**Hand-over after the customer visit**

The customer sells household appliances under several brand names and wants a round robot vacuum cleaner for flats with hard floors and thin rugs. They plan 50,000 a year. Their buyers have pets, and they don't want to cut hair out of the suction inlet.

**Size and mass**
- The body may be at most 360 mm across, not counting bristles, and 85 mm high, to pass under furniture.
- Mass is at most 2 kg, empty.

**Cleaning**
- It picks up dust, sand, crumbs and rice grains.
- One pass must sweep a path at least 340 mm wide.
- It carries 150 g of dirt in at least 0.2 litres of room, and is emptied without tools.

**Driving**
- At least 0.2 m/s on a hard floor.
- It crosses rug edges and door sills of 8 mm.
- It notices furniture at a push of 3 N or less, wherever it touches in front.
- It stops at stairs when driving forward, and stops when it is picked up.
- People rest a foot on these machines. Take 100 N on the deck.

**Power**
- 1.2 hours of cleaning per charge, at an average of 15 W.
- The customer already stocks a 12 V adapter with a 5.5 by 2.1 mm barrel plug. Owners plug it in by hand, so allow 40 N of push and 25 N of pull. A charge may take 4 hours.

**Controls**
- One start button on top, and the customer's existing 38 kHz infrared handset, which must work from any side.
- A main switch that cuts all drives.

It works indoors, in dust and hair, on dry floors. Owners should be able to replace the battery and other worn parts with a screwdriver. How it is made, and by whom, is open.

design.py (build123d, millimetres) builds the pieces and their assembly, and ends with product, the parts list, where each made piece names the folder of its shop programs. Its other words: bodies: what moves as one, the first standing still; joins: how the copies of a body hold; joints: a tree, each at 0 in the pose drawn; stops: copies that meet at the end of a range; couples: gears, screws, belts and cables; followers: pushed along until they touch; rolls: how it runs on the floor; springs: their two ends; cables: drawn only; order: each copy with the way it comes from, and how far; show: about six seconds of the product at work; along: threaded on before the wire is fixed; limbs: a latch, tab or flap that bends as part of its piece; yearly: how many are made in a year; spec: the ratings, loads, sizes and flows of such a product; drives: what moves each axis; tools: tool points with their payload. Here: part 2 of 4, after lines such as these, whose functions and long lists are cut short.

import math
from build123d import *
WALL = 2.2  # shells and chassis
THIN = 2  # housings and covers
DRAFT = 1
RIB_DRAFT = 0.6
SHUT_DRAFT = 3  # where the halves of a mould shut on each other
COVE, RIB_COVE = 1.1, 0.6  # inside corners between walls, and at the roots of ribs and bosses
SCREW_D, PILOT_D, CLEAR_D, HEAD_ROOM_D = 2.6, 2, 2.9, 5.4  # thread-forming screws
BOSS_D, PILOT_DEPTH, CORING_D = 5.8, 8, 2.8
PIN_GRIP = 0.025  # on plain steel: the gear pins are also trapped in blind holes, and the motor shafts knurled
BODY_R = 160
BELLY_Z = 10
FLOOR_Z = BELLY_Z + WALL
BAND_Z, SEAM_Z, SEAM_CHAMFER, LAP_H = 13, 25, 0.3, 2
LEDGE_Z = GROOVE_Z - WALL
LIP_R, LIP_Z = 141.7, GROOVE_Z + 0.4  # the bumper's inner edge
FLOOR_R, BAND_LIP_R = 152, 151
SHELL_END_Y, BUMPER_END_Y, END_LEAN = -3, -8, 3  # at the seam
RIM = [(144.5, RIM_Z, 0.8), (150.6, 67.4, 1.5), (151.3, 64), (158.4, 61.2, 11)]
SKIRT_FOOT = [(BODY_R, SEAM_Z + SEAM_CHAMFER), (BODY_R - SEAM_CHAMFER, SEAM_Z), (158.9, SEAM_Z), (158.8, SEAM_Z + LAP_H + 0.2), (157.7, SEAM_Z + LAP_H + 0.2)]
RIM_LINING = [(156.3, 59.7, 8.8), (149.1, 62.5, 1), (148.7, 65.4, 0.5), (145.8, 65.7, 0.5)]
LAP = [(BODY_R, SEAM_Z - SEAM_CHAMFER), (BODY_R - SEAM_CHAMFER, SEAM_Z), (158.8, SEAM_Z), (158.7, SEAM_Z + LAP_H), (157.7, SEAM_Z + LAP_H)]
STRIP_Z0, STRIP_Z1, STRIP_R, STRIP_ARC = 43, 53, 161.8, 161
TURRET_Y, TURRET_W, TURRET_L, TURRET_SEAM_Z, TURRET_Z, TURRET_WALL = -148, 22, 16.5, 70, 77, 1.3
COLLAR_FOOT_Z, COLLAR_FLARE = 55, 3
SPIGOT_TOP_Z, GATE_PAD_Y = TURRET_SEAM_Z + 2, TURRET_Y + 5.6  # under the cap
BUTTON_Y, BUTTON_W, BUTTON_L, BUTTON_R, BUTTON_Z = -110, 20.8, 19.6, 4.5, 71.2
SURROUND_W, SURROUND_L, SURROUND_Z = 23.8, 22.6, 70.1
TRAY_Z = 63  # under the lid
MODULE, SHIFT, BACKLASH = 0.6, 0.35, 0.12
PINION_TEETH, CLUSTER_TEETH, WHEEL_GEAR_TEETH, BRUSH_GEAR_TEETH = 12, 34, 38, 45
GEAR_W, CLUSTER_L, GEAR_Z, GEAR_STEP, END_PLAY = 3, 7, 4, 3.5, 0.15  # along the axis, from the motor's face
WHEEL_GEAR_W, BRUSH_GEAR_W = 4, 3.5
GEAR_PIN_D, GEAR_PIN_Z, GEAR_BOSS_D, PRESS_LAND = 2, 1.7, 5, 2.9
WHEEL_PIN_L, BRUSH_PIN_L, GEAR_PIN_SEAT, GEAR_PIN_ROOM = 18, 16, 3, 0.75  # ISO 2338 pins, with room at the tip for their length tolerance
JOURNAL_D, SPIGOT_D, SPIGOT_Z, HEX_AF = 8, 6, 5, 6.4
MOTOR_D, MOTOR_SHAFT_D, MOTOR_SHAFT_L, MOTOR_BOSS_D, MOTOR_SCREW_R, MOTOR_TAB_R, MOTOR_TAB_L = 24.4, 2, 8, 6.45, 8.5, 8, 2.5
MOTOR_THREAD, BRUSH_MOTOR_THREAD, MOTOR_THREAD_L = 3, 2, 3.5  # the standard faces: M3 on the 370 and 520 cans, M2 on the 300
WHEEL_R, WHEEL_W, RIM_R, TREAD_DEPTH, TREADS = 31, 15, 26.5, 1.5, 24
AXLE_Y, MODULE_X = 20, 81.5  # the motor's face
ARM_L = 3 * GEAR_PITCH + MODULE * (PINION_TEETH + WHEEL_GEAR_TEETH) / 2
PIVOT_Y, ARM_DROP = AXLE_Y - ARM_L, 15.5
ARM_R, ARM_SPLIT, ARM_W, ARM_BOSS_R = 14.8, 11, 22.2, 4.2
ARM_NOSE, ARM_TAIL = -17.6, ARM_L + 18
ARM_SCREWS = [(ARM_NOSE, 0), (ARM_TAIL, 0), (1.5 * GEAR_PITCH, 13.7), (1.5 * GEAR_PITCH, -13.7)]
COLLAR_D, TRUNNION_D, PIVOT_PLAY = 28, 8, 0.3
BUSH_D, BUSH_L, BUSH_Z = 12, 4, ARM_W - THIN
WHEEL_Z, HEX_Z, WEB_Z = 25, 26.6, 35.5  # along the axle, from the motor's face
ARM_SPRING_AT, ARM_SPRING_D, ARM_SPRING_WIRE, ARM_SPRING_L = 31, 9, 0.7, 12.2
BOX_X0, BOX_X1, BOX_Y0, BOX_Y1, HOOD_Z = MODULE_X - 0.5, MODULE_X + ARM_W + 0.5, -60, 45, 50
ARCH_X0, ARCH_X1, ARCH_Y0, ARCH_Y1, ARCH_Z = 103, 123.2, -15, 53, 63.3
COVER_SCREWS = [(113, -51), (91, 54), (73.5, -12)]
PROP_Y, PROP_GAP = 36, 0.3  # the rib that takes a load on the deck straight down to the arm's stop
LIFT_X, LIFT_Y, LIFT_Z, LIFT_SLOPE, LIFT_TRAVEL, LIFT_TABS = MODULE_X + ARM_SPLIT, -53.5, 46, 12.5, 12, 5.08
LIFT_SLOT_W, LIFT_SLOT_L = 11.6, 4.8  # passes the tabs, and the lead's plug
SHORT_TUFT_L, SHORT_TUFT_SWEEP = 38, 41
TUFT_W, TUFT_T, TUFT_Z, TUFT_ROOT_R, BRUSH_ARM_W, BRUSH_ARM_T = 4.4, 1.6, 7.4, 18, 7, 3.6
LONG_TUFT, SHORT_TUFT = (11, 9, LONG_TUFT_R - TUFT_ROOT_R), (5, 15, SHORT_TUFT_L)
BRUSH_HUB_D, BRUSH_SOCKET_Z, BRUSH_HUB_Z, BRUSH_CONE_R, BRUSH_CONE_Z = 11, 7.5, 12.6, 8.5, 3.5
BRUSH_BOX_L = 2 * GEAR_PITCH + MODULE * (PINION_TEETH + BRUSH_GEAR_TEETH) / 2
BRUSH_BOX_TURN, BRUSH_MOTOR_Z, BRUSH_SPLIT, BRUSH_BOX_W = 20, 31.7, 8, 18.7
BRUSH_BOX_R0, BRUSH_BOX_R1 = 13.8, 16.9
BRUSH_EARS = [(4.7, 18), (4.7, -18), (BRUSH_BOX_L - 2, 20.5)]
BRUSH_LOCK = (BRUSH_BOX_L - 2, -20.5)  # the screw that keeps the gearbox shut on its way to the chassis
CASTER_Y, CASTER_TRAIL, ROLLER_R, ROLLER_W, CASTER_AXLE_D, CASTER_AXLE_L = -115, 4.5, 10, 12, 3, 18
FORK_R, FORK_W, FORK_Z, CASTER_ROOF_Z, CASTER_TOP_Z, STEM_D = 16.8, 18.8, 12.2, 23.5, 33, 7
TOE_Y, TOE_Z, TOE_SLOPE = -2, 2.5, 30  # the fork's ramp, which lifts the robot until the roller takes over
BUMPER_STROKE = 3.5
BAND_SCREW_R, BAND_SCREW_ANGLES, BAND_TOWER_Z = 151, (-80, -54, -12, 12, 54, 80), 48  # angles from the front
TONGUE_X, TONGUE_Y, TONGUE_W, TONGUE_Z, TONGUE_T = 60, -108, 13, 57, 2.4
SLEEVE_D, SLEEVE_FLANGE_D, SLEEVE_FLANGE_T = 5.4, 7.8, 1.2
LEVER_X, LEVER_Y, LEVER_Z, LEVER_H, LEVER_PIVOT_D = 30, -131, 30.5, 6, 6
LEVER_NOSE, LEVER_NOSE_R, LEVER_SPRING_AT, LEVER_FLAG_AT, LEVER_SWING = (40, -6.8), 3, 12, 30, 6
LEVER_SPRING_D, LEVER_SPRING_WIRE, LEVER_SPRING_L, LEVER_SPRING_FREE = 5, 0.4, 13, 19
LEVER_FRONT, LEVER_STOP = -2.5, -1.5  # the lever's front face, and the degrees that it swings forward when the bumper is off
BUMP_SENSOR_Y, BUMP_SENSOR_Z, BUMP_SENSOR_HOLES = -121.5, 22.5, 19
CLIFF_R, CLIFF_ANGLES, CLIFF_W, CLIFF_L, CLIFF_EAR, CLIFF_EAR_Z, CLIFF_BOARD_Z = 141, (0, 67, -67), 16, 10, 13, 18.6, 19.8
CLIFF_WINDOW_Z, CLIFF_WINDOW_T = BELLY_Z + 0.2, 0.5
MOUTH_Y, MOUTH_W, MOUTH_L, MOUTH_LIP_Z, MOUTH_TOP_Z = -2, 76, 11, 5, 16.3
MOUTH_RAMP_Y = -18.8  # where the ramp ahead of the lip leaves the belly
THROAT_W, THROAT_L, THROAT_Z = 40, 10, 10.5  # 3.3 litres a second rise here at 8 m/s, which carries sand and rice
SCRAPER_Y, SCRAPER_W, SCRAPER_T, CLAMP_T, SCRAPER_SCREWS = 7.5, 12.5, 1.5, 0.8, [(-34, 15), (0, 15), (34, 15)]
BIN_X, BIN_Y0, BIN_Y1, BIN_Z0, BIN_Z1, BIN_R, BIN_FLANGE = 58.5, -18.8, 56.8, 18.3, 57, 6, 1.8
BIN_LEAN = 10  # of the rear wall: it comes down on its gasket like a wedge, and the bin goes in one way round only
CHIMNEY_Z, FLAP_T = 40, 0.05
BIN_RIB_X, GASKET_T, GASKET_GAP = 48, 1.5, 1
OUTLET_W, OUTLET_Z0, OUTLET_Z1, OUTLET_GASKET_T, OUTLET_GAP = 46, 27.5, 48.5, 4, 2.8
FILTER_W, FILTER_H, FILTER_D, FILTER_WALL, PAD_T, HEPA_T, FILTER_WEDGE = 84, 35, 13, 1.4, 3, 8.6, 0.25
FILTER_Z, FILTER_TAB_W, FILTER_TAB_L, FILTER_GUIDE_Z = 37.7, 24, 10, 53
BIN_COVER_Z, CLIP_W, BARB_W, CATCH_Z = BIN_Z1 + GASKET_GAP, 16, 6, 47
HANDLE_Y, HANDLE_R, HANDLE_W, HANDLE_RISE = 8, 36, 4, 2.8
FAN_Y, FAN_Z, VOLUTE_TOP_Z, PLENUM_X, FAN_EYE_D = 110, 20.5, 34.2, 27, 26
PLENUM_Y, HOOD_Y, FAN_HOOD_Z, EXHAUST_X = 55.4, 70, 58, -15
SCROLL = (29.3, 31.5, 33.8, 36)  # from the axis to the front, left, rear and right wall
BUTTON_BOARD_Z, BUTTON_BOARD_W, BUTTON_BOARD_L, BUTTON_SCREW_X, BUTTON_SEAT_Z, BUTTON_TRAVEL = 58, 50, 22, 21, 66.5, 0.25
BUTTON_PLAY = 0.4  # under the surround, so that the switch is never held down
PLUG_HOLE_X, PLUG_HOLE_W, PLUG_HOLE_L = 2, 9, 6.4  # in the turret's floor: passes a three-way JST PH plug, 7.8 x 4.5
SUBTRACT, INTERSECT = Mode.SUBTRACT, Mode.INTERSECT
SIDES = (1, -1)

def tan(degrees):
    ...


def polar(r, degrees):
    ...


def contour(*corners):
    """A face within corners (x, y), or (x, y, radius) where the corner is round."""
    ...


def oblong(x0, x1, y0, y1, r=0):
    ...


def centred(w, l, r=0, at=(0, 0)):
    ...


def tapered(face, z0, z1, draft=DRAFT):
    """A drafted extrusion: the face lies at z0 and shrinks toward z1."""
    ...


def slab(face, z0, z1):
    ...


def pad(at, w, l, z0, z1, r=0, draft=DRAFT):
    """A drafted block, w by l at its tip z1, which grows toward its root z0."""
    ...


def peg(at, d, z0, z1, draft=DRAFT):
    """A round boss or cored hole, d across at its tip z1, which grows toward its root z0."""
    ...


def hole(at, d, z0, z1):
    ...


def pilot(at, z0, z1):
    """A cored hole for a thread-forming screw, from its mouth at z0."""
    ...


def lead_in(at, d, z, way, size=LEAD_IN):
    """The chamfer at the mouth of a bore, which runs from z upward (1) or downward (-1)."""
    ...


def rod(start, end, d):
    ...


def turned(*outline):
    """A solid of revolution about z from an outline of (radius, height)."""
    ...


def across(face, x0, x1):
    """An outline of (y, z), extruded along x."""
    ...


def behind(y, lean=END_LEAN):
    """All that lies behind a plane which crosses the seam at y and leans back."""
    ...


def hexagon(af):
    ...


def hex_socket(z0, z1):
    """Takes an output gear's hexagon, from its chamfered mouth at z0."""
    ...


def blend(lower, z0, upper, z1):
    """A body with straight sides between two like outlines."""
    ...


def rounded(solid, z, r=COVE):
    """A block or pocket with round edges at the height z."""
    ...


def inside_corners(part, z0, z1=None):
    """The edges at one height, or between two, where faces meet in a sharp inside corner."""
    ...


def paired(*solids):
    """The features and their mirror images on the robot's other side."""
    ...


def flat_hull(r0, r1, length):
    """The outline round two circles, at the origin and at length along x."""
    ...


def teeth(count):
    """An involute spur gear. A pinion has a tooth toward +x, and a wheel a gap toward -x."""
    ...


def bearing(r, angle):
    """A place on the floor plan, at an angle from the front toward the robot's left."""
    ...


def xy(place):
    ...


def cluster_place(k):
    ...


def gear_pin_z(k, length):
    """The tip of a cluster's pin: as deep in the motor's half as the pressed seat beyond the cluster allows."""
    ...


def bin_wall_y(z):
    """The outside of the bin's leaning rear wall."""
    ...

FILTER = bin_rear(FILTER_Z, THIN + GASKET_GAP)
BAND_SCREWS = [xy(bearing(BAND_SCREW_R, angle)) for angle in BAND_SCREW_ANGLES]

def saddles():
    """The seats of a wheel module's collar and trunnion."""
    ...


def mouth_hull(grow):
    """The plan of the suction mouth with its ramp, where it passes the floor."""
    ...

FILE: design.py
def make_button_surround():
    flange_z = BUTTON_SEAT_Z - 1.5
    with BuildPart() as surround:
        add(slab(centred(SURROUND_W + 8, SURROUND_L + 3, 3), flange_z, BUTTON_SEAT_Z))
        add(tapered(centred(SURROUND_W, SURROUND_L, BUTTON_R + 1.3), BUTTON_SEAT_Z, SURROUND_Z, RIB_DRAFT))
        add(paired(*[pad((SURROUND_W / 2 + 2.6, end * 8), 1.4, 4, flange_z, BUTTON_BOARD_Z) for end in SIDES]))  # legs that stand on the board
        add(tapered(centred(BUTTON_W + 0.6, BUTTON_L + 0.6, BUTTON_R + 0.3), flange_z, SURROUND_Z, RIB_DRAFT), mode=SUBTRACT)
    return surround.part


def make_button():
    flange_z, plunger_z = BUTTON_SEAT_Z - 1.5 - BUTTON_PLAY, BUTTON_BOARD_Z + 7
    with BuildPart() as button:
        add(tapered(centred(BUTTON_W + 0.1, BUTTON_L + 0.1, BUTTON_R), flange_z, BUTTON_Z, RIB_DRAFT))
        fillet(button.faces().sort_by(Axis.Z)[-1].edges(), 0.6)
        add(slab(centred(BUTTON_W + 2.6, BUTTON_L + 2.6, BUTTON_R + 1), flange_z - 1.2, flange_z))
        add(rounded(pad((0, 0), BUTTON_W - 3, BUTTON_L - 3, flange_z - 1.2, BUTTON_Z - 1.6, BUTTON_R - 1.5), BUTTON_Z - 1.6, 0.8), mode=SUBTRACT)
        add(peg((0, 0), 6, BUTTON_Z - 1.6, flange_z - 1.8))
        fillet(inside_corners(button.part, flange_z, BUTTON_Z), RIB_COVE)
        add([hole((0, 0), 3.7, flange_z - 1.8, plunger_z), hole((0, 0), 1.8, plunger_z, BUTTON_Z - 1.6)], mode=SUBTRACT)  # sits on the switch's 3.5 plunger
    return button.part


# ================================================================ bumper
def oval(inset, z0, z1, draft=DRAFT):
    """A length of the turret, inset from its outside at z0, which shrinks toward z1."""
    less = abs(z1 - z0) * tan(draft)
    return Solid.make_loft([Wire.make_ellipse(TURRET_W / 2 - k, TURRET_L / 2 - k, Plane((0, TURRET_Y, z))) for k, z in ((inset, z0), (inset + less, z1))], ruled=True)


def collar():
    """The turret's foot, which flares and runs out to a point on the bumper's shoulder."""
    return oval(-(TURRET_SEAM_Z - COLLAR_FOOT_Z) * tan(COLLAR_FLARE), COLLAR_FOOT_Z, TURRET_SEAM_Z, COLLAR_FLARE)


def under_rim():
    """The room within the bumper's wall, half way into it."""
    return turned((140, 0), (159, 0), (158.8, SEAM_Z), (157.35, 60.45, 9.9), (150.2, 63.25), (149.6, 66.4), (145.2, 66.8), (143, LIP_Z), (140, LIP_Z))


def make_bumper():
    lip_foot = LIP_R - (LIP_Z - TONGUE_Z) * tan(SHUT_DRAFT)
    with BuildPart() as bumper:
        add(turned((LIP_R, LIP_Z), *RIM, *SKIRT_FOOT, *RIM_LINING, (LIP_R + 2.45, LIP_Z)))
        add(behind(BUMPER_END_Y), mode=SUBTRACT)
        # The turret's collar, with the spigot of its cap
        add(collar() - under_rim() - hole((0, 0), 2 * LIP_R, 50, LIP_Z))
        add(oval(1.7, 57, TURRET_SEAM_Z - 1.6) - hole((0, 0), 2 * (LIP_R + 1), 50, 80), mode=SUBTRACT)
        add(oval(TURRET_WALL + 0.05, TURRET_SEAM_Z, SPIGOT_TOP_Z) - oval(TURRET_WALL + 1.05, SPIGOT_TOP_Z, TURRET_SEAM_Z))
        add(pad((0, GATE_PAD_Y), 4, 2.1, TURRET_SEAM_Z, SPIGOT_TOP_Z, 0.8))  # takes the gate, whose vestige stands free in the cap
        add(slab(centred(PLUG_HOLE_W, PLUG_HOLE_L, 1, (PLUG_HOLE_X, TURRET_Y)), TURRET_SEAM_Z - 2, TURRET_SEAM_Z), mode=SUBTRACT)  # for the receiver's lead and plug
        # Bosses for the lower band, and two slotted tongues
        add([peg(at, BOSS_D, 66, BAND_TOWER_Z, RIB_DRAFT) & under_rim() for at in BAND_SCREWS])
        add([pilot(at, BAND_TOWER_Z, 61) for at in BAND_SCREWS], mode=SUBTRACT)
        strap = contour((TONGUE_X - TONGUE_W / 2, -150), (TONGUE_X + TONGUE_W / 2, -150), (TONGUE_X + TONGUE_W / 2, TONGUE_Y + 6.5, 6), (TONGUE_X - TONGUE_W / 2, TONGUE_Y + 6.5, 6))
        section = turned((110, TONGUE_Z), (LIP_R + 2.1, TONGUE_Z), (LIP_R + 2.45, LIP_Z), (LIP_R, LIP_Z), (lip_foot, TONGUE_Z + TONGUE_T), (110, TONGUE_Z + TONGUE_T))
        add(paired(section & tapered(strap, LIP_Z, TONGUE_Z, RIB_DRAFT)))
        add(paired(slab(centred(SLEEVE_D + 0.6, SLEEVE_D + BUMPER_STROKE, 2, (TONGUE_X, TONGUE_Y - BUMPER_STROKE / 2)), TONGUE_Z, TONGUE_Z + TONGUE_T)), mode=SUBTRACT)
    return bumper.part


def make_bumper_band():
    with BuildPart() as band:
        add(turned((BAND_LIP_R, BAND_Z), (159.3, BAND_Z, 2.5), *LAP, (157.2, BAND_Z + THIN, 0.8), (BAND_LIP_R, BAND_Z + THIN)))
        add(behind(BUMPER_END_Y), mode=SUBTRACT)
        add([peg(at, HEAD_ROOM_D + 2.8, BAND_Z, BAND_TOWER_Z, RIB_DRAFT) for at in BAND_SCREWS])
        add([bearing(BAND_SCREW_R + 5.3, angle) * pad((0, 0), 1.4, 3.6, BAND_Z + 1, SEAM_Z - 1, 0, RIB_DRAFT) for angle in BAND_SCREW_ANGLES])  # ribs from tower to wall
        add([peg(at, HEAD_ROOM_D, BAND_Z, BAND_TOWER_Z - THIN, RIB_DRAFT) for at in BAND_SCREWS] + [hole(at, CLEAR_D, BAND_Z, BAND_TOWER_Z) for at in BAND_SCREWS], mode=SUBTRACT)
    return band.part


def make_bumper_strip():
    wall_r = lambda z: BODY_R - (z - SEAM_Z - SEAM_CHAMFER) * (BODY_R - RIM[-1][0]) / (RIM[-1][1] - SEAM_Z - SEAM_CHAMFER)
    with BuildPart() as strip:
        with BuildSketch(Plane.XZ.rotated((0, 0, -90 - STRIP_ARC / 2))):
            add(contour((wall_r(STRIP_Z0), STRIP_Z0), (STRIP_R + 0.2, STRIP_Z0, 0.3), (STRIP_R, STRIP_Z1, 0.3), (wall_r(STRIP_Z1), STRIP_Z1)))
        revolve(axis=Axis.Z, revolution_arc=STRIP_ARC)
    return strip.part


def make_turret_cap():
    with BuildPart() as cap:
        add(oval(0, TURRET_SEAM_Z, TURRET_Z, 2))
        fillet(cap.faces().sort_by(Axis.Z)[-1].edges(), 0.8)
        chamfer(cap.faces().sort_by(Axis.Z)[0].edges(), 0.25)
        add(oval(TURRET_WALL - 0.05, TURRET_SEAM_Z, TURRET_Z - TURRET_WALL), mode=SUBTRACT)
    return cap.part


def make_bumper_sleeve():
    length = LEDGE_Z - (TONGUE_Z - 0.3 - THIN)
    with BuildPart() as sleeve:
        add(turned((CLEAR_D / 2, -SLEEVE_FLANGE_T), (SLEEVE_FLANGE_D / 2, -SLEEVE_FLANGE_T), (SLEEVE_FLANGE_D / 2, 0), (SLEEVE_D / 2, 0), (SLEEVE_D / 2, length - 0.3), (SLEEVE_D / 2 - 0.3, length), (CLEAR_D / 2, length)))
    return sleeve.part


def make_bumper_lever():
    """Turns about the origin, and is the same on both faces, so that it serves both sides."""
    x, y = LEVER_NOSE
    bar = contour((0, LEVER_FRONT), (LEVER_SPRING_AT + 4, LEVER_FRONT, 20), (x, y - 1.8), (x, y + 1.8), (LEVER_SPRING_AT + 4, 1), (3, 1))
    with BuildPart() as lever:
        for end in SIDES:
            add([tapered(bar, 0, end * LEVER_H / 2), peg((0, 0), LEVER_PIVOT_D + 3.8, 0, end * LEVER_H / 2), peg(LEVER_NOSE, 2 * LEVER_NOSE_R - 0.1, 0, end * LEVER_H / 2),
                 tapered(oblong(LEVER_FLAG_AT - 0.3, LEVER_FLAG_AT + 1.3, -4, BUMP_SENSOR_Y - LEVER_Y - 1.5), 0, end * LEVER_H / 2)])
        add(rod((LEVER_SPRING_AT, 0, 0), (LEVER_SPRING_AT, 8, 0), LEVER_SPRING_D - 2 * LEVER_SPRING_WIRE - 1))
        add([hole((0, 0), LEVER_PIVOT_D + 0.25, -LEVER_H / 2, LEVER_H / 2), hole(LEVER_NOSE, 2, -LEVER_H / 2, LEVER_H / 2)], mode=SUBTRACT)
    return lever.part


def coil(d, wire, length):
    with BuildPart() as spring:
        with BuildSketch():
            Circle(d / 2)
            Circle(d / 2 - wire, mode=SUBTRACT)
        extrude(amount=length)
    return spring.part


def make_lever_spring():
    return coil(LEVER_SPRING_D, LEVER_SPRING_WIRE, LEVER_SPRING_L)


def make_cliff_case():
    rim_z = CLIFF_BOARD_Z
    with BuildPart() as case:
        add(tapered(centred(CLIFF_W + 0.3, CLIFF_L + 0.3, 1.6), CLIFF_EAR_Z, CLIFF_WINDOW_Z + CLIFF_WINDOW_T))
        add(slab(oblong(-CLIFF_W / 2 - 0.5, CLIFF_EAR + 3.5, -CLIFF_L / 2 - 0.5, CLIFF_L / 2 + 0.5, 2), CLIFF_EAR_Z, rim_z))
        add([*paired(tapered(oblong(0.7, CLIFF_W / 2 - 1.2, 1.2 - CLIFF_L / 2, CLIFF_L / 2 - 1.2, 0.8), rim_z, BELLY_Z)), hole((CLIFF_EAR, 0), CLEAR_D, CLIFF_EAR_Z, rim_z)], mode=SUBTRACT)
    return case.part


def make_cliff_window():
    """Keeps the dust out of the shafts, and can be wiped."""
    with BuildPart() as window:
        with BuildSketch():
            RectangleRounded(CLIFF_W, CLIFF_L, 1.5)
        extrude(amount=CLIFF_WINDOW_T)
    return window.part


# ================================================================ gears and gearboxes
def make_motor_pinion():
    with BuildPart() as pinion:
        with BuildSketch(Plane.XY.offset(GEAR_Z - 0.5)):
            add(teeth(PINION_TEETH))
            Circle((MOTOR_SHAFT_D - PIN_GRIP) / 2, mode=SUBTRACT)
        extrude(amount=GEAR_W + 1)
        add(lead_in((0, 0), MOTOR_SHAFT_D, GEAR_Z - 0.5, 1, 0.3), mode=SUBTRACT)
    return pinion.part


def make_cluster_gear():
    with BuildPart() as gear:
        add([slab(teeth(CLUSTER_TEETH), 0, GEAR_W), slab(teeth(PINION_TEETH), GEAR_W, CLUSTER_L)])
        add([hole((0, 0), GEAR_PIN_D + 0.1, 0, CLUSTER_L), lead_in((0, 0), GEAR_PIN_D + 0.1, CLUSTER_L, -1)], mode=SUBTRACT)
    return gear.part


def output_gear(count, teeth_z, width, shoulder_z, hex_z, end_z):
    """A gear with its shaft: a spigot toward the motor, a journal, and a hexagon with a pilot hole."""
    thrust_z = teeth_z - GEAR_STEP - 0.5 + END_PLAY
    with BuildPart() as gear:
        add(slab(teeth(count), teeth_z, teeth_z + width))
        add([peg((0, 0), SPIGOT_D - 0.1, thrust_z, SPIGOT_Z, RIB_DRAFT), peg((0, 0), SPIGOT_D + 1.9, teeth_z, thrust_z), peg((0, 0), JOURNAL_D + 2.5, teeth_z + width, shoulder_z),
             peg((0, 0), JOURNAL_D - 0.06 - 2 * (hex_z - shoulder_z) * tan(RIB_DRAFT), shoulder_z, hex_z, RIB_DRAFT), tapered(hexagon(HEX_AF), hex_z, end_z, RIB_DRAFT)])
        add([peg((0, 0), CORING_D, SPIGOT_Z, end_z - PILOT_DEPTH - 1, RIB_DRAFT), pilot((0, 0), end_z, end_z - PILOT_DEPTH)], mode=SUBTRACT)
        add(peg((0, 0), MODULE * count - 7, teeth_z, teeth_z + width - 2.2) - peg((0, 0), SPIGOT_D + 2.2, teeth_z + width, teeth_z), mode=SUBTRACT)  # cores the web
    return gear.part


def make_wheel_gear():
    return output_gear(WHEEL_GEAR_TEETH, GEAR_Z + 3 * GEAR_STEP, WHEEL_GEAR_W, BUSH_Z - END_PLAY, HEX_Z, WEB_Z)


def make_brush_gear():
    return output_gear(BRUSH_GEAR_TEETH, GEAR_Z + 2 * GEAR_STEP, BRUSH_GEAR_W, BRUSH_BOX_W - 3.9, BRUSH_MOTOR_Z - BRUSH_HUB_Z, BRUSH_MOTOR_Z - BRUSH_SOCKET_Z)


def motor_holes(z0, z1, thread=MOTOR_THREAD):
    return [hole((0, 0), MOTOR_BOSS_D + 0.15, z0, z1)] + [hole((0, end * MOTOR_SCREW_R), thread + 0.3, z0, z1) for end in SIDES]


def motor_side_seats(clusters, output_x, pin_l):
    """Bosses, then holes, for the gear pins and the output spigot in the half that carries the motor, which goes on last."""
    seats = [(xy(cluster_place(k)), GEAR_Z + k * GEAR_STEP - END_PLAY) for k in range(clusters)]
    top = GEAR_Z + (clusters - 1) * GEAR_STEP - 0.5
    return ([peg(at, GEAR_BOSS_D, THIN, z, RIB_DRAFT) for at, z in seats] + [peg((output_x, 0), SPIGOT_D + 3.4, THIN, top, RIB_DRAFT)],
            [peg(at, GEAR_PIN_D + 0.12, z, gear_pin_z(k, pin_l) - GEAR_PIN_ROOM, RIB_DRAFT) for k, (at, z) in enumerate(seats)] + [peg((output_x, 0), SPIGOT_D + 0.1, top, THIN, RIB_DRAFT)]
            + [lead_in(at, GEAR_PIN_D + 0.2, z, -1, 0.5) for at, z in seats] + [lead_in((output_x, 0), SPIGOT_D + 0.25, top, -1, 0.3)])


def output_side_seats(clusters, floor_z, pin_l):
    """Bosses, then holes, for the gear pins in the other half, where they are first pressed into a short land."""
    seats = [(xy(cluster_place(k)), GEAR_Z + k * GEAR_STEP + CLUSTER_L + END_PLAY) for k in range(clusters)]
    bores = [(at, z, gear_pin_z(k, pin_l) + pin_l) for k, (at, z) in enumerate(seats)]
    holes = [hole(at, GEAR_PIN_D - PIN_GRIP, z, end) for at, z, end in bores] + [peg(at, GEAR_PIN_D + 0.02, z, end - PRESS_LAND, RIB_DRAFT) for at, z, end in bores if z < end - PRESS_LAND]
    return [peg(at, GEAR_BOSS_D, floor_z, z, RIB_DRAFT) for at, z in seats], holes + [lead_in(at, GEAR_PIN_D, z, 1, 0.3) for at, z in seats]


def arm_half(face_z):
    """One tray of the wheel gearbox, from the split to its face, with screw bosses and half of the spring's peg."""
    floor_z = face_z + (THIN if face_z < ARM_SPLIT else -THIN)
    with BuildPart() as half:
        add(tapered(flat_hull(ARM_R, ARM_R, ARM_L), ARM_SPLIT, face_z))
        add(tapered(flat_hull(ARM_R - THIN, ARM_R - THIN, ARM_L), ARM_SPLIT, floor_z), mode=SUBTRACT)
        if face_z < ARM_SPLIT:
            add(tapered(flat_hull(ARM_R - 0.95, ARM_R - 0.95, ARM_L), ARM_SPLIT, ARM_SPLIT - 1.3, SHUT_DRAFT), mode=SUBTRACT)  # takes the other half's lip
        add([peg(at, 2 * ARM_BOSS_R - 2 * abs(face_z - ARM_SPLIT) * tan(RIB_DRAFT), ARM_SPLIT, face_z, RIB_DRAFT) for at in ARM_SCREWS])
        fillet(inside_corners(half.part, floor_z), COVE)
        add([rod((ARM_SPRING_AT, end * (ARM_R - 0.6), ARM_SPLIT), (ARM_SPRING_AT, end * (ARM_R + 2.5), ARM_SPLIT), 6) & slab(centred(200, 200), ARM_SPLIT, face_z) for end in SIDES])
    return half.part


def make_wheel_motor_case():
    bosses, holes = motor_side_seats(3, ARM_L, WHEEL_PIN_L)
    with BuildPart() as case:
        add([arm_half(0), *bosses, peg((0, 0), COLLAR_D - 0.15, 0, -5) - rounded(peg((0, 0), MOTOR_D + 0.3, -5, 0), 0, 0.9)])
        fillet(inside_corners(case.part, THIN), COVE)
        fillet(inside_corners(case.part, 0), 0.5)  # the collar's root clears its saddle
        add(holes + motor_holes(0, THIN) + [peg(at, HEAD_ROOM_D, 0, ARM_SPLIT - THIN, RIB_DRAFT) for at in ARM_SCREWS] + [hole(at, CLEAR_D, 0, ARM_SPLIT) for at in ARM_SCREWS], mode=SUBTRACT)
    return case.part


def make_wheel_axle_case():
    bosses, holes = output_side_seats(3, BUSH_Z, WHEEL_PIN_L)
    with BuildPart() as case:
        add([arm_half(ARM_W), *bosses, peg((ARM_L, 0), BUSH_D + 4, ARM_W, HEX_Z - 0.4), peg((0, 0), TRUNNION_D - 0.1, ARM_W, ARM_W + 4, RIB_DRAFT)])
        fillet(inside_corners(case.part, BUSH_Z, ARM_W), RIB_COVE)
        lip = tapered(flat_hull(ARM_R - 1.05, ARM_R - 1.05, ARM_L), ARM_SPLIT, ARM_SPLIT - 1.2, SHUT_DRAFT) - tapered(flat_hull(ARM_R - THIN + 0.06, ARM_R - THIN + 0.06, ARM_L), ARM_SPLIT - 1.2, ARM_SPLIT, SHUT_DRAFT)
        add(lip - [hole(at, 2 * ARM_BOSS_R + 0.3, 0, ARM_W) for at in ARM_SCREWS])
        add(holes + [hole((ARM_L, 0), BUSH_D - 0.08, BUSH_Z, BUSH_Z + BUSH_L), peg((ARM_L, 0), BUSH_D + 0.04, BUSH_Z, BUSH_Z + BUSH_L - PRESS_LAND, 1.5),
                     hole((ARM_L, 0), JOURNAL_D + 0.8, BUSH_Z, HEX_Z), peg((0, 0), 4, BUSH_Z, ARM_W + 2)]
            + [pilot(at, ARM_SPLIT, ARM_W - THIN) for at in ARM_SCREWS], mode=SUBTRACT)
    return case.part


def brush_half(face_z):
    """One tray of the brush gearbox, from the split to its face, with three ears for the chassis and one for its own screw."""
    way = 1 if face_z > BRUSH_SPLIT else -1
    floor_z = face_z - way * THIN
    with BuildPart() as half:
        add(tapered(flat_hull(BRUSH_BOX_R0, BRUSH_BOX_R1, BRUSH_BOX_L), BRUSH_SPLIT, face_z))
        add([slab(contour((x - 4.5, y / 2), (x + 4.5, y / 2), (x + 3.4, y + math.copysign(3.4, y), 3), (x - 3.4, y + math.copysign(3.4, y), 3)), BRUSH_SPLIT, BRUSH_SPLIT + way * THIN) for x, y in [*BRUSH_EARS, BRUSH_LOCK]])
        fillet(inside_corners(half.part, BRUSH_SPLIT + way * THIN), RIB_COVE)
        add([rounded(tapered(flat_hull(BRUSH_BOX_R0 - THIN, BRUSH_BOX_R1 - THIN, BRUSH_BOX_L), BRUSH_SPLIT, floor_z), floor_z)] + [hole(at, CLEAR_D, 0, BRUSH_BOX_W) for at in BRUSH_EARS], mode=SUBTRACT)
    return half.part


def make_brush_motor_case():
    bosses, holes = motor_side_seats(2, BRUSH_BOX_L, BRUSH_PIN_L)
    with BuildPart() as case:
        add(brush_half(0))
        add(tapered(flat_hull(BRUSH_BOX_R0 - 0.95, BRUSH_BOX_R1 - 0.95, BRUSH_BOX_L), BRUSH_SPLIT, BRUSH_SPLIT - 1.3, SHUT_DRAFT), mode=SUBTRACT)  # takes the other half's lip
        add(bosses)
        fillet(inside_corners(case.part, THIN), COVE)
        add(holes + motor_holes(0, THIN, BRUSH_MOTOR_THREAD) + [hole(BRUSH_LOCK, CLEAR_D, 0, BRUSH_SPLIT)], mode=SUBTRACT)
    return case.part


def make_brush_shaft_case():
    bosses, holes = output_side_seats(2, BRUSH_BOX_W - THIN, BRUSH_PIN_L)
    with BuildPart() as case:
        add([brush_half(BRUSH_BOX_W), *bosses, peg((BRUSH_BOX_L, 0), JOURNAL_D + 3.6, BRUSH_BOX_W - THIN, BRUSH_BOX_W - 3.9)])
        fillet(inside_corners(case.part, BRUSH_BOX_W - THIN), COVE)
        add(tapered(flat_hull(BRUSH_BOX_R0 - 1.05, BRUSH_BOX_R1 - 1.05, BRUSH_BOX_L), BRUSH_SPLIT, BRUSH_SPLIT - 1.2, SHUT_DRAFT)
            - tapered(flat_hull(BRUSH_BOX_R0 - THIN + 0.06, BRUSH_BOX_R1 - THIN + 0.06, BRUSH_BOX_L), BRUSH_SPLIT - 1.2, BRUSH_SPLIT, SHUT_DRAFT))  # the lip that sets the halves to each other
        add([peg(BRUSH_LOCK, BOSS_D, BRUSH_SPLIT, BRUSH_SPLIT + PILOT_DEPTH + 0.5), pad((BRUSH_LOCK[0], BRUSH_LOCK[1] + 3.2), 3, 2.6, BRUSH_SPLIT, BRUSH_SPLIT + PILOT_DEPTH + 0.5)])
        add(holes + [peg((BRUSH_BOX_L, 0), JOURNAL_D + 0.05, BRUSH_SPLIT, BRUSH_BOX_W, RIB_DRAFT), lead_in((BRUSH_BOX_L, 0), JOURNAL_D + 0.1, BRUSH_BOX_W - 3.9, 1, 0.3),
                     pilot(BRUSH_LOCK, BRUSH_SPLIT, BRUSH_SPLIT + PILOT_DEPTH - 1)], mode=SUBTRACT)
    return case.part


# ================================================================ wheels and caster
def make_wheel_hub():
    outer_z = WHEEL_Z + WHEEL_W
    with BuildPart() as hub:
        add(turned((RIM_R - 2.2, WHEEL_Z - 1.2), (RIM_R + 1.5, WHEEL_Z - 1.2), (RIM_R + 1.5, WHEEL_Z), (RIM_R, WHEEL_Z, RIB_COVE), (RIM_R - 0.2, outer_z), (RIM_R - 2.2, outer_z), (RIM_R - 2.3, WEB_Z + THIN, COVE),
                   (0, WEB_Z + THIN), (0, HEX_Z), (5.6, HEX_Z), (5.8, WEB_Z, COVE), (RIM_R - 2.4, WEB_Z, COVE)))
        with PolarLocations(0, 6):
            add(pad((15, 0), 19.5, 1.3, WEB_Z + THIN - 0.5, outer_z - 0.5))  # spokes
        fillet(inside_corners(hub.part, WEB_Z + THIN, outer_z - 0.6), RIB_COVE)
        add([*hex_socket(HEX_Z, WEB_Z), hole((0, 0), CLEAR_D, WEB_Z, outer_z)], mode=SUBTRACT)
    return hub.part


def make_tyre():
    with BuildPart() as tyre:
        with BuildSketch(Plane.XY.offset(WHEEL_Z)):
            Circle(WHEEL_R)
            Circle(RIM_R - 1, mode=SUBTRACT)
            with PolarLocations(WHEEL_R, TREADS, start_angle=180 / TREADS):
                Trapezoid(3.6, 2 * TREAD_DEPTH, 78, rotation=90, mode=SUBTRACT)
        extrude(amount=WHEEL_W)
        add(make_wheel_hub(), mode=SUBTRACT)  # it is moulded over the rim
    return tyre.part


def arch(grow):
    side = contour((ARCH_Y0 - grow, WHEEL_R), (ARCH_Y1 + grow, WHEEL_R), (ARCH_Y1 - 1.5 + grow, ARCH_Z + grow, 29 + grow), (ARCH_Y0 + 1.5 - grow, ARCH_Z + grow, 29 + grow))
    block = across(side, 90, 140) & tapered(oblong(ARCH_X0 - grow, ARCH_X1 + grow, -50, 100), WHEEL_R, 70, RIB_DRAFT)
    flanks = block.faces().sort_by(Axis.X)
    return block.fillet(COVE + grow, (flanks[0].edges() + flanks[-1].edges()).filter_by_position(Axis.Z, WHEEL_R + 1, 70))


def hood(grow):
    block = tapered(oblong(BOX_X0 - grow, BOX_X1 + grow, BOX_Y0 - grow, BOX_Y1 + grow, 2 + grow), WHEEL_R, HOOD_Z + grow, RIB_DRAFT)
    return block.fillet(0.8 + grow, block.faces().sort_by(Axis.Z)[-1].edges())

def spring_cup(grow):
    top = WHEEL_R + ARM_R + ARM_SPRING_L + grow
    return rounded(peg((MODULE_X + ARM_SPLIT, PIVOT_Y + ARM_SPRING_AT), ARM_SPRING_D + 1 + 2 * grow, HOOD_Z - 1, top, 8), top, RIB_COVE + grow)


def lift_slot(grow):
    return slab(centred(LIFT_SLOT_W + 2 * grow, LIFT_SLOT_L + 2 * grow, 0, (LIFT_X, LIFT_Y)), LIFT_Z + 1.5, HOOD_Z + THIN)


def make_left_wheel_cover():
    x, nose_up = MODULE_X + ARM_SPLIT, WHEEL_R - ARM_NOSE * math.sin(math.radians(ARM_DROP)) + ARM_BOSS_R - 0.08
    rear_x, rear_y = COVER_SCREWS[1]
    gusset = contour((BOX_Y1 + 1, WHEEL_R + 1), (rear_y + 2.5, WHEEL_R + 1), (rear_y + 2.5, WHEEL_R + 3), (BOX_Y1 + 1, WHEEL_R + 15))
    with BuildPart() as cover:
        add([hood(THIN), arch(THIN)])
        fillet(inside_corners(cover.part, WHEEL_R, ARCH_Z), COVE)
        add(spring_cup(THIN))
        for (ear_x, ear_y), (w, l, reach_x, reach_y) in zip(COVER_SCREWS, ((13, 8, -2.5, 0), (12, 13, 0, -2.5), (13, 8, 2.5, 0))):
            add(slab(centred(w, l, 3, (ear_x + reach_x, ear_y + reach_y)), WHEEL_R, WHEEL_R + THIN))
        # A foot on the robot bears through a prop on the arm's stop, and the rear ear has two gussets
        add(pad((x, PROP_Y), 2, 12, HOOD_Z + 1, TRAY_Z - WALL - PROP_GAP, 0, RIB_DRAFT))
        add([across(gusset, rear_x - 8, rear_x + 8) & pad((rear_x + end * 4.3, rear_y - 3.2), 1.3, 10.4, WHEEL_R + 1, WHEEL_R + 16, 0, RIB_DRAFT) for end in SIDES])
        fillet(inside_corners(cover.part, WHEEL_R, ARCH_Z), RIB_COVE)
        add([hood(0), arch(0), spring_cup(0), *saddles()] + [hole(at, CLEAR_D, WHEEL_R, WHEEL_R + THIN) for at in COVER_SCREWS], mode=SUBTRACT)
        # The arm's nose stops on the front ribs when the wheel hangs, and its tail on the rear rib when the robot stands
        add([pad((x + end * 7.6, BOX_Y0 + 4), 1.8, 9.4, HOOD_Z + 1, nose_up, 0, RIB_DRAFT) for end in SIDES] + [pad((x, BOX_Y1 - 4), 2, 9.4, HOOD_Z + 1, WHEEL_R + ARM_BOSS_R, 0, RIB_DRAFT)])
        fillet(inside_corners(cover.part, WHEEL_R, HOOD_Z).filter_by_position(Axis.Y, 0, BOX_Y1), RIB_COVE)
        # The lift switch's cradle, between the front ribs
        add(pad((LIFT_X, LIFT_Y), 16, 8.8, HOOD_Z + 1, LIFT_Z - 1.4, 0, RIB_DRAFT))
        add([slab(centred(12.95, 5.95, 0, (LIFT_X, LIFT_Y)), LIFT_Z - 2, LIFT_Z + 1.5), lift_slot(0)], mode=SUBTRACT)
    return cover.part


def make_right_wheel_cover():
    with BuildPart() as cover:
        add(make_left_wheel_cover())
        mirror(about=Plane.YZ, mode=Mode.REPLACE)
    return cover.part


def make_wheel_spring():
    return coil(ARM_SPRING_D, ARM_SPRING_WIRE, ARM_SPRING_L)


def caster_axle_hole():
    return rod((-FORK_R - 1, CASTER_TRAIL, ROLLER_R), (FORK_R + 1, CASTER_TRAIL, ROLLER_R), CASTER_AXLE_D)


def toe(lift):
    """All that lies above the fork's ramp and heel, lifted by so much."""
    z = TOE_Z + lift
    return across(contour((TOE_Y - 20, z + 20 * tan(TOE_SLOPE)), (TOE_Y, z, 6), (9, z, 6), (FORK_R + 3, FORK_Z + 3), (FORK_R + 3, 40), (TOE_Y - 20, 40)), -20, 20)


def make_caster_fork():
    """A cup that stays within its well, and two cheeks that come out of it, joined in front by a ramp."""
    roof_z, slot_w, front = CASTER_ROOF_Z - 0.6, ROLLER_W + 1.2, CASTER_TRAIL - ROLLER_R - 0.7
    outside = turned((0, 0), (FORK_R - 0.2, 0), (FORK_R, FORK_Z), (FORK_R - 0.3, roof_z, 6), (STEM_D / 2 + 1.7, roof_z, 0.5), (STEM_D / 2 + 1.7, CASTER_ROOF_Z), (STEM_D / 2, CASTER_ROOF_Z, 0.5),
                     (STEM_D / 2 - 0.12, CASTER_TOP_Z + 0.3), (0, CASTER_TOP_Z + 0.3))
    room = turned((0, 0), (FORK_R - 1.6, 0), (FORK_R - 2, roof_z - THIN, 4), (0, roof_z - THIN))
    cheeks = pad((0, 0), FORK_W, 40, roof_z, 0, 0, RIB_DRAFT) & toe(0)
    with BuildPart() as fork:
        add(outside - (room + slab(centred(50, 50), 0, FORK_Z) - cheeks))
        add(pad((0, front + 20), slot_w, 40, 0, roof_z - THIN, 0, RIB_DRAFT) & (room + slab(centred(50, 50), 0, FORK_Z)), mode=SUBTRACT)  # the roller's room
        fillet(inside_corners(fork.part, TOE_Z, roof_z - THIN), RIB_COVE)
        add(pad((0, front - 4.9), slot_w - 1.4, 6, CASTER_ROOF_Z, TOE_Z, 1, RIB_DRAFT) & toe(THIN), mode=SUBTRACT)  # cores the ramp from above
        add([caster_axle_hole(), pilot((0, 0), CASTER_TOP_Z + 0.3, CASTER_ROOF_Z - 1)], mode=SUBTRACT)
    return fork.part


def make_caster_roller():
    half, bore = ROLLER_W / 2, CASTER_AXLE_D / 2 + 0.08
    side = [(bore, half), (3.4, half), (3.6, 1), (ROLLER_R - 3.1, 1), (ROLLER_R - 2.9, half), (ROLLER_R - 1.4, half), (ROLLER_R - 0.4, 3.5, 6), (ROLLER_R, 0.6)]
    with BuildPart() as roller:
        add(turned(*side, *[(p[0], -p[1], *p[2:]) for p in reversed(side)]))
    return roller.part


# ================================================================ side brushes
def aimed(slope, length, width, thickness):
    """A bar along x from a tuft's root, which slopes down as its arm aims it."""
    drop, half = length * tan(slope), thickness / 2
    return Solid.extrude(Plane.XZ.offset(width / 2) * contour((0, -half), (length, -drop - half), (length, half - drop), (0, half)), (0, width, 0))


def straight_tuft(grip, slope, length):
    """A flat bundle of bristles as it is bought, and as it lies in the mould."""
    return aimed(slope, length, TUFT_W, TUFT_T)


def tuft(grip, slope, length):
    """The same bundle in use: straight in its arm, then bent up by the floor, on which its tip lies."""
    with BuildPart() as bundle:
        with BuildSketch(Plane.XZ):
            with BuildLine():
                for z in (-TUFT_T / 2, TUFT_T / 2):
                    held = Line((0, z), (grip, z - grip * tan(slope)))
                    TangentArc(held @ 1, (length, z + TUFT_T / 2 - TUFT_Z), tangent=held % 1)
                Line((0, -TUFT_T / 2), (0, TUFT_T / 2))
                Line((length, -TUFT_Z), (length, TUFT_T - TUFT_Z))
            make_face()
        extrude(amount=TUFT_W / 2, both=True)
    return bundle.part


def make_long_tuft():
    return tuft(*LONG_TUFT)


def make_short_tuft():
    return tuft(*SHORT_TUFT)


def long_tuft_places():
    return [Rot(0, 0, 90 * end) * Pos(TUFT_ROOT_R, 0, TUFT_Z) for end in SIDES]


def short_tuft_places(side):
    return [Rot(0, 0, turn) * Pos(TUFT_ROOT_R, 0, TUFT_Z) * Rot(0, 0, -side * SHORT_TUFT_SWEEP) for turn in (0, 180)]


def tuft_seats(side):
    return [(place, LONG_TUFT) for place in long_tuft_places()] + [(place, SHORT_TUFT) for place in short_tuft_places(side)]


def make_brush_hub():
    """Its underside is a shallow cone, which rides up on the edge of a rug."""
    r, under_arms = BRUSH_HUB_D / 2, TUFT_Z - BRUSH_ARM_T / 2
    with BuildPart() as hub:
        add(turned((HEAD_ROOM_D / 2 + 0.1, BRUSH_CONE_Z), (HEAD_ROOM_D / 2 + 1, BRUSH_CONE_Z), (BRUSH_CONE_R, under_arms), (BRUSH_CONE_R, TUFT_Z), (r, TUFT_Z), (r - 0.1, BRUSH_HUB_Z),
                   (CLEAR_D / 2, BRUSH_HUB_Z), (CLEAR_D / 2, BRUSH_SOCKET_Z - 1.5), (HEAD_ROOM_D / 2, BRUSH_SOCKET_Z - 1.5)))
        with PolarLocations(BRUSH_CONE_R, 6):
            add(hole((0, 0), 3, TUFT_Z - 0.8, TUFT_Z + 1), mode=SUBTRACT)  # keys the arms
        add(hex_socket(BRUSH_HUB_Z, BRUSH_SOCKET_Z), mode=SUBTRACT)
    return hub.part


def brush_inserts(side):
    """The hub and the four tufts, as they lie in the mould of the arms."""
    return [Rot(0, 0, -side * BRUSH_BOX_TURN) * make_brush_hub()] + [place * straight_tuft(*kind) for place, kind in tuft_seats(side)]


def make_left_brush_arms():
    half, w = BRUSH_ARM_T / 2, BRUSH_ARM_W / 2
    with BuildPart() as arms:
        add(turned((0, TUFT_Z - half), (BRUSH_CONE_R, TUFT_Z - half), (BRUSH_CONE_R + 3.5, TUFT_Z), (BRUSH_CONE_R + 3.4, TUFT_Z + half), (0, TUFT_Z + half)))
        add([slab(outline, TUFT_Z - half, TUFT_Z + half) for outline in (centred(BRUSH_ARM_W, 2 * TUFT_ROOT_R), centred(2 * TUFT_ROOT_R, BRUSH_ARM_W - 0.6))])
        add([place * slab(contour((-w, -w, 3), (0, -w), (0, w), (-w, w, 3)), -half, half) for place in short_tuft_places(1)])  # the short arms' elbows
        add([place * aimed(slope, grip, BRUSH_ARM_W, BRUSH_ARM_T) for place, (grip, slope, _) in tuft_seats(1)])
        add(brush_inserts(1) + [hole((0, 0), BRUSH_HUB_D - 2, 0, BRUSH_HUB_Z)], mode=SUBTRACT)
    return arms.part


def make_right_brush_arms():
    with BuildPart() as arms:
        add(make_left_brush_arms())
        mirror(about=Plane.YZ, mode=Mode.REPLACE)
    return arms.part


# ================================================================ mouth and scraper
def mouth_plan(grow):
    return centred(MOUTH_W + 2 * grow, MOUTH_L + 2 * grow, 3 + grow, (0, MOUTH_Y))


def throat_plan(grow):
    return centred(THROAT_W + 2 * grow, THROAT_L + 2 * grow, 3 + grow, (0, MOUTH_Y))


def over_ramp(lift):
    """All that lies above the mouth's lip and the ramp ahead of it, lifted by so much."""
    lip_y, z = MOUTH_Y - MOUTH_L / 2 - 1.6, MOUTH_LIP_Z + lift
    return across(contour((MOUTH_RAMP_Y - 1, BELLY_Z + 0.7 + lift), (lip_y, z), (30, z), (30, 30), (MOUTH_RAMP_Y - 1, 30)), -60, 60)


def make_suction_mouth():
    """A low, wide funnel that leads to the throat, behind a ramp that carries it over sills."""
    with BuildPart() as mouth:
        add(tapered(mouth_hull(0), FLOOR_Z, MOUTH_LIP_Z) & over_ramp(0))
        add(slab(oblong(-MOUTH_W / 2 - 6, MOUTH_W / 2 + 6, MOUTH_RAMP_Y - 0.8, SCRAPER_SCREWS[0][1] + 5, 4), FLOOR_Z, FLOOR_Z + THIN))
        fillet(inside_corners(mouth.part, FLOOR_Z), RIB_COVE)
        add(tapered(mouth_hull(-2.4), FLOOR_Z + THIN, MOUTH_LIP_Z) & over_ramp(WALL), mode=SUBTRACT)  # cores ramp and shoulders from above
        fillet(inside_corners(mouth.part, MOUTH_LIP_Z, FLOOR_Z), COVE)
        add([blend(mouth_plan(1.9), MOUTH_LIP_Z + 1.6, throat_plan(1.9), THROAT_Z + 1.6) & over_ramp(1), tapered(throat_plan(3.5), MOUTH_LIP_Z + 1, MOUTH_TOP_Z) & over_ramp(1)]
            + [peg(at, BOSS_D, FLOOR_Z + THIN, BIN_Z0) for at in SCRAPER_SCREWS])
        fillet(inside_corners(mouth.part, MOUTH_LIP_Z, FLOOR_Z + THIN), RIB_COVE)
        add([blend(mouth_plan(0.4), MOUTH_LIP_Z, throat_plan(0.2), THROAT_Z), tapered(throat_plan(0.2), THROAT_Z, MOUTH_TOP_Z)] + [pilot(at, FLOOR_Z, BIN_Z0) for at in SCRAPER_SCREWS], mode=SUBTRACT)
    return mouth.part


def scraper_plan(front, rear):
    """A strip behind the mouth with its ends swept forward, between two distances from the blade's front."""
    x, wing, sweep = MOUTH_W / 2 + 5, 9, 35
    edge = lambda d: [(x + d * tan(sweep / 2), SCRAPER_Y + d), (x + polar(wing, sweep)[0] + d * math.sin(math.radians(sweep)), SCRAPER_Y - polar(wing, sweep)[1] + d * math.cos(math.radians(sweep)))]
    half = [(*p, 0.6) for p in edge(front) + edge(rear)[::-1]]
    return contour(*half, *[(-a, b, r) for a, b, r in reversed(half)])


def make_scraper():
    with BuildPart() as scraper:
        add([slab(scraper_plan(0, SCRAPER_W), BELLY_Z - SCRAPER_T, BELLY_Z), tapered(scraper_plan(0, 1.8), BELLY_Z - SCRAPER_T, 0.5, 2)])
        add([hole(at, CLEAR_D, 0, BELLY_Z) for at in SCRAPER_SCREWS], mode=SUBTRACT)
    return scraper.part


def make_scraper_clamp():
    with BuildPart() as clamp:
        with BuildSketch():
            add(scraper_plan(2.3, SCRAPER_W))
            with Locations(*SCRAPER_SCREWS):
                Circle(CLEAR_D / 2, mode=SUBTRACT)
        extrude(amount=CLAMP_T)
    return clamp.part


def gasket(outer, inner, thickness):
    with BuildPart() as ring:
        with BuildSketch():
            add(outer)
            add(inner, mode=SUBTRACT)
        extrude(amount=thickness)
    return ring.part


def make_mouth_gasket():
    return gasket(throat_plan(3.4), throat_plan(0.2), 3)


# ================================================================ bin and filters
def bin_plan(grow):
    return oblong(-BIN_X - grow, BIN_X + grow, BIN_Y0 - grow, BIN_Y1 + grow, BIN_R + grow)


def bin_body(inset, z0):
    """The bin's outside or, with an inset, the room in it, from its rim down to z0."""
    less = inset + (BIN_Z1 - z0) * tan(DRAFT)
    return blend(oblong(less - BIN_X, BIN_X - less, BIN_Y0 + less, bin_wall_y(z0) - inset, BIN_R - less), z0, bin_plan(-inset), BIN_Z1)


def bin_outlet():
    return Pos(0, bin_wall_y(OUTLET_Z0) - THIN - 1, (OUTLET_Z0 + OUTLET_Z1) / 2) * Rot(-90, 0, 0) * pad((0, 0), OUTLET_W, OUTLET_Z1 - OUTLET_Z0, 30, 0, 3)


def make_bin():
    floor_z, toe_of_wedge = BIN_Z0 + THIN, (FILTER * Pos(0, 0.6 - FILTER_H / 2, FILTER_D + FILTER_WEDGE)).position
    guide_y = toe_of_wedge.Y - (FILTER_GUIDE_Z - toe_of_wedge.Z) * tan(RIB_DRAFT)
    with BuildPart() as box:
        add(bin_body(0, BIN_Z0))
        fillet(box.faces().sort_by(Axis.Z)[0].edges(), COVE + THIN)  # slides over the outlet gasket
        add(slab(bin_plan(BIN_FLANGE), BIN_Z1 - THIN, BIN_Z1))
        add(bin_body(THIN, floor_z), mode=SUBTRACT)
        add(tapered(throat_plan(2.4), floor_z, CHIMNEY_Z))  # the chimney over the mouth
        fillet(inside_corners(box.part, floor_z, BIN_Z1), COVE)
        # The filter's guides, and the catches of the cover's clips
        add(paired(pad((FILTER_W / 2 + 1.3, guide_y + 13.7), 1.3, 30, floor_z, FILTER_GUIDE_Z, 0, RIB_DRAFT) & bin_body(THIN / 2, floor_z),
                   pad((FILTER_W / 2 - 0.8, guide_y - 0.65), 5, 1.3, floor_z, FILTER_GUIDE_Z, 0, RIB_DRAFT)))
        fillet(inside_corners(box.part, floor_z, FILTER_GUIDE_Z), RIB_COVE)
        add(paired(*[pad((BIN_X + BIN_FLANGE - 1.65, CLIP_Y + end * 2), 3, 1.3, BIN_Z1 - THIN, CATCH_Z) for end in SIDES]))
        add([tapered(throat_plan(0.2), BIN_Z0, CHIMNEY_Z), bin_outlet()], mode=SUBTRACT)
    return box.part


def make_inlet_flap():
    with BuildPart() as flap:
        with BuildSketch():
            add(throat_plan(1.8))
        extrude(amount=FLAP_T)
    return flap.part


def make_filter_frame():
    """A tray whose slotted floor is the coarse screen. Its open rim lies on z = 0."""
    with BuildPart() as frame:
        add(tapered(centred(FILTER_W, FILTER_H, 1.5), 0, FILTER_D, RIB_DRAFT))
        add(tapered(centred(FILTER_W - 2 * FILTER_WALL, FILTER_H - 2 * FILTER_WALL, 0.5), 0, FILTER_D - FILTER_WALL, RIB_DRAFT), mode=SUBTRACT)
        with GridLocations(3.6, 15, 20, 2):
            add(slab(centred(2, 13), FILTER_D - FILTER_WALL - 1, FILTER_D), mode=SUBTRACT)
        # Two wedges take up the lean of the bin's wall and guides, and press the gasket on as the filter goes down
        y, thin = FILTER_H / 2 - 0.6, FILTER_D + FILTER_WEDGE
        wedge = contour((-y, FILTER_D - 0.5), (y, FILTER_D - 0.5), (y, thin + 2 * y * tan(BIN_LEAN + RIB_DRAFT)), (-y, thin))
        add(paired(across(wedge, 0, FILTER_W) & pad((FILTER_W / 2 - 1.9, -3), 1.3, 2 * y - 1, FILTER_D - 0.5, FILTER_D + 8, 0, RIB_DRAFT)))
        # A tab to pull it by, on a fin that lets it in with its gasket toward the wall only
        add([pad((0, FILTER_H / 2 - 2.4), FILTER_TAB_W, 1.4, FILTER_D - 0.5, FILTER_D + FILTER_TAB_L, 0, RIB_DRAFT), pad((0, 0), 1.2, FILTER_H - 4.8, FILTER_D - 0.5, FILTER_D + FILTER_TAB_L, 0, RIB_DRAFT)])
    return frame.part


def make_filter_pad():
    with BuildPart() as foam:
        with BuildSketch():
            RectangleRounded(FILTER_W - 2 * FILTER_WALL - 0.4, FILTER_H - 2 * FILTER_WALL - 0.4, 1)
        extrude(amount=PAD_T)
    return foam.part


def make_hepa_element():
    w, h, pleats = FILTER_W - 2 * FILTER_WALL - 0.4, FILTER_H - 2 * FILTER_WALL - 0.4, 26
    with BuildPart() as element:
        with BuildSketch():
            RectangleRounded(w, h, 1)
            Rectangle(w - 3, h - 3, mode=SUBTRACT)
        extrude(amount=HEPA_T)
        zigzag = [((w - 2) * (k / (2 * pleats) - 0.5), 0.2 + (HEPA_T - 2) * (k % 2)) for k in range(2 * pleats + 1)]
        with BuildSketch(Plane.XZ):
            Polygon(*zigzag, *[(x, z + 1.6) for x, z in reversed(zigzag)], align=None)
        extrude(amount=h / 2 - 1, both=True)
    return element.part


def make_outlet_gasket():
    return gasket(centred(OUTLET_W + 10, OUTLET_Z1 - OUTLET_Z0 + 10, 4), centred(OUTLET_W + 1, OUTLET_Z1 - OUTLET_Z0 + 1, 2), OUTLET_GASKET_T)


def make_filter_gasket():
    """Covers the rims of both frame and element."""
    return gasket(centred(FILTER_W, FILTER_H - 0.4, 1.5), centred(FILTER_W - 8, FILTER_H - 8, 1.5), GASKET_T)


def make_cover_gasket():
    return gasket(bin_plan(BIN_FLANGE - 0.5), bin_plan(-THIN + 0.1), GASKET_T)


HANDLE_Z = BIN_COVER_Z + THIN + HANDLE_RISE
CLIP_Y = (BIN_Y0 + BIN_Y1) / 2


def clip_window():
    edge, top = BIN_X + BIN_FLANGE, BIN_COVER_Z + THIN + 0.5
    reach = lambda x0, x1, more: oblong(edge + x0, edge + x1, CLIP_Y - BARB_W / 2 - more, CLIP_Y + BARB_W / 2 + more)
    return tapered(reach(-1.8, 3, 1.1), top, CATCH_Z, SHUT_DRAFT) & tapered(reach(-3, 0.5, 2), top, CATCH_Z, RIB_DRAFT)


def handle_pin_holes(d):
    return paired(rod((HANDLE_R - HANDLE_W - 1, HANDLE_Y, HANDLE_Z), (HANDLE_R + 7, HANDLE_Y, HANDLE_Z), d))


def make_bin_cover():
    top, edge = BIN_COVER_Z + THIN, BIN_X + BIN_FLANGE
    with BuildPart() as cover:
        add(slab(bin_plan(BIN_FLANGE), BIN_COVER_Z, top))
        add(tapered(bin_plan(-THIN - 0.3), BIN_COVER_Z, BIN_Z1 - 1.3) - tapered(bin_plan(-THIN - 1.55), BIN_Z1 - 1.3, BIN_COVER_Z))  # plug lip, which also keeps the filter down
        # A clip at each end: an arm 11 long, which bends by 0.6 (1% of strain, 9 N), and its barb
        add(paired(slab(oblong(edge - 2, edge + 1.8, CLIP_Y - CLIP_W / 2 - 1, CLIP_Y + CLIP_W / 2 + 1, 0.5), BIN_COVER_Z, top), pad((edge + 0.95, CLIP_Y), 1.15, CLIP_W, BIN_COVER_Z, CATCH_Z - 3.5, 0, RIB_DRAFT)))
        barb = contour((edge + 0.8, CATCH_Z), (edge - 0.75, CATCH_Z), (edge - 0.7, CATCH_Z - 0.6), (edge + 0.8, CATCH_Z - 3.2))
        add(paired(Solid.extrude(Plane.XZ.offset(BARB_W / 2 - CLIP_Y) * barb, (0, BARB_W, 0))))
        add(paired(clip_window()), mode=SUBTRACT)
        add(paired(pad((HANDLE_R + 2.3, HANDLE_Y), 3.8, 6, top, HANDLE_Z + 2.8, 1)))  # the handle's lugs
        add(handle_pin_holes(GEAR_PIN_D), mode=SUBTRACT)
    return cover.part


def make_bin_handle():
    """A folding bail, whose heels stand on the cover when it is upright."""
    side = contour((HANDLE_Y - HANDLE_RISE, HANDLE_Z - HANDLE_RISE, HANDLE_RISE), (HANDLE_Y + 60, HANDLE_Z - HANDLE_RISE), (HANDLE_Y + 60, HANDLE_Z + 2.2), (HANDLE_Y - HANDLE_RISE, HANDLE_Z + 2.2))
    bail = lambda r: contour((-r, HANDLE_Y - 6), (r, HANDLE_Y - 6), (r, HANDLE_Y + r + 3, r - 4), (-r, HANDLE_Y + r + 3, r - 4))
    with BuildPart() as handle:
        for end in SIDES:
            add(tapered(bail(HANDLE_R), HANDLE_Z, HANDLE_Z + end * 3) - tapered(bail(HANDLE_R - HANDLE_W), HANDLE_Z + end * 3, HANDLE_Z))
        add(across(side, -60, 60), mode=INTERSECT)
        add(handle_pin_holes(2.15), mode=SUBTRACT)
    return handle.part


# ================================================================ fan
def scroll(grow):
    """The volute's plan about the fan's axis, from the tongue round to the outlet."""
    front, left, rear, right = (r + grow for r in SCROLL)
    return contour((-right, -front, front), (left, -front, front), (left, rear, left), (-right, rear, rear))


def exhaust(grow):
    return oblong(-SCROLL[3] - grow, EXHAUST_X + grow, -26 - (0 if grow else 7), 0)


def hood_face_y(z):
    """The hood's face, which leans with the bin's wall; from the fan's axis."""
    return bin_wall_y(z) + OUTLET_GAP - FAN_Y


def grille_windows():
    w, h = 4.4, OUTLET_Z1 - OUTLET_Z0 - 0.5
    rows = [(OUTLET_Z0 + row * (h + 1.5) / 2, OUTLET_Z0 + row * (h + 1.5) / 2 + (h - 1.5) / 2) for row in (0, 1)]
    return [slab(centred(w, 6, 0, (k * (w + 1.5), hood_face_y(z0) + 1.7)), z0, z1) for k in (-3.5, -2.5, -1.5, -0.5, 0.5, 1.5, 2.5, 3.5) for z0, z1 in rows]


def fan_hood(inset, z0):
    top, x, rear = FAN_HOOD_Z - inset, PLENUM_X + THIN + 0.8 - inset, HOOD_Y - FAN_Y + THIN - inset
    plan = lambda z, less: oblong(less - x, x - less, hood_face_y(z) + inset, rear - less, 1.2)
    return blend(plan(z0, 0), z0, plan(top, (top - z0) * tan(DRAFT)), top)


def volute(grow):
    return (scroll(grow) + exhaust(grow)).face()
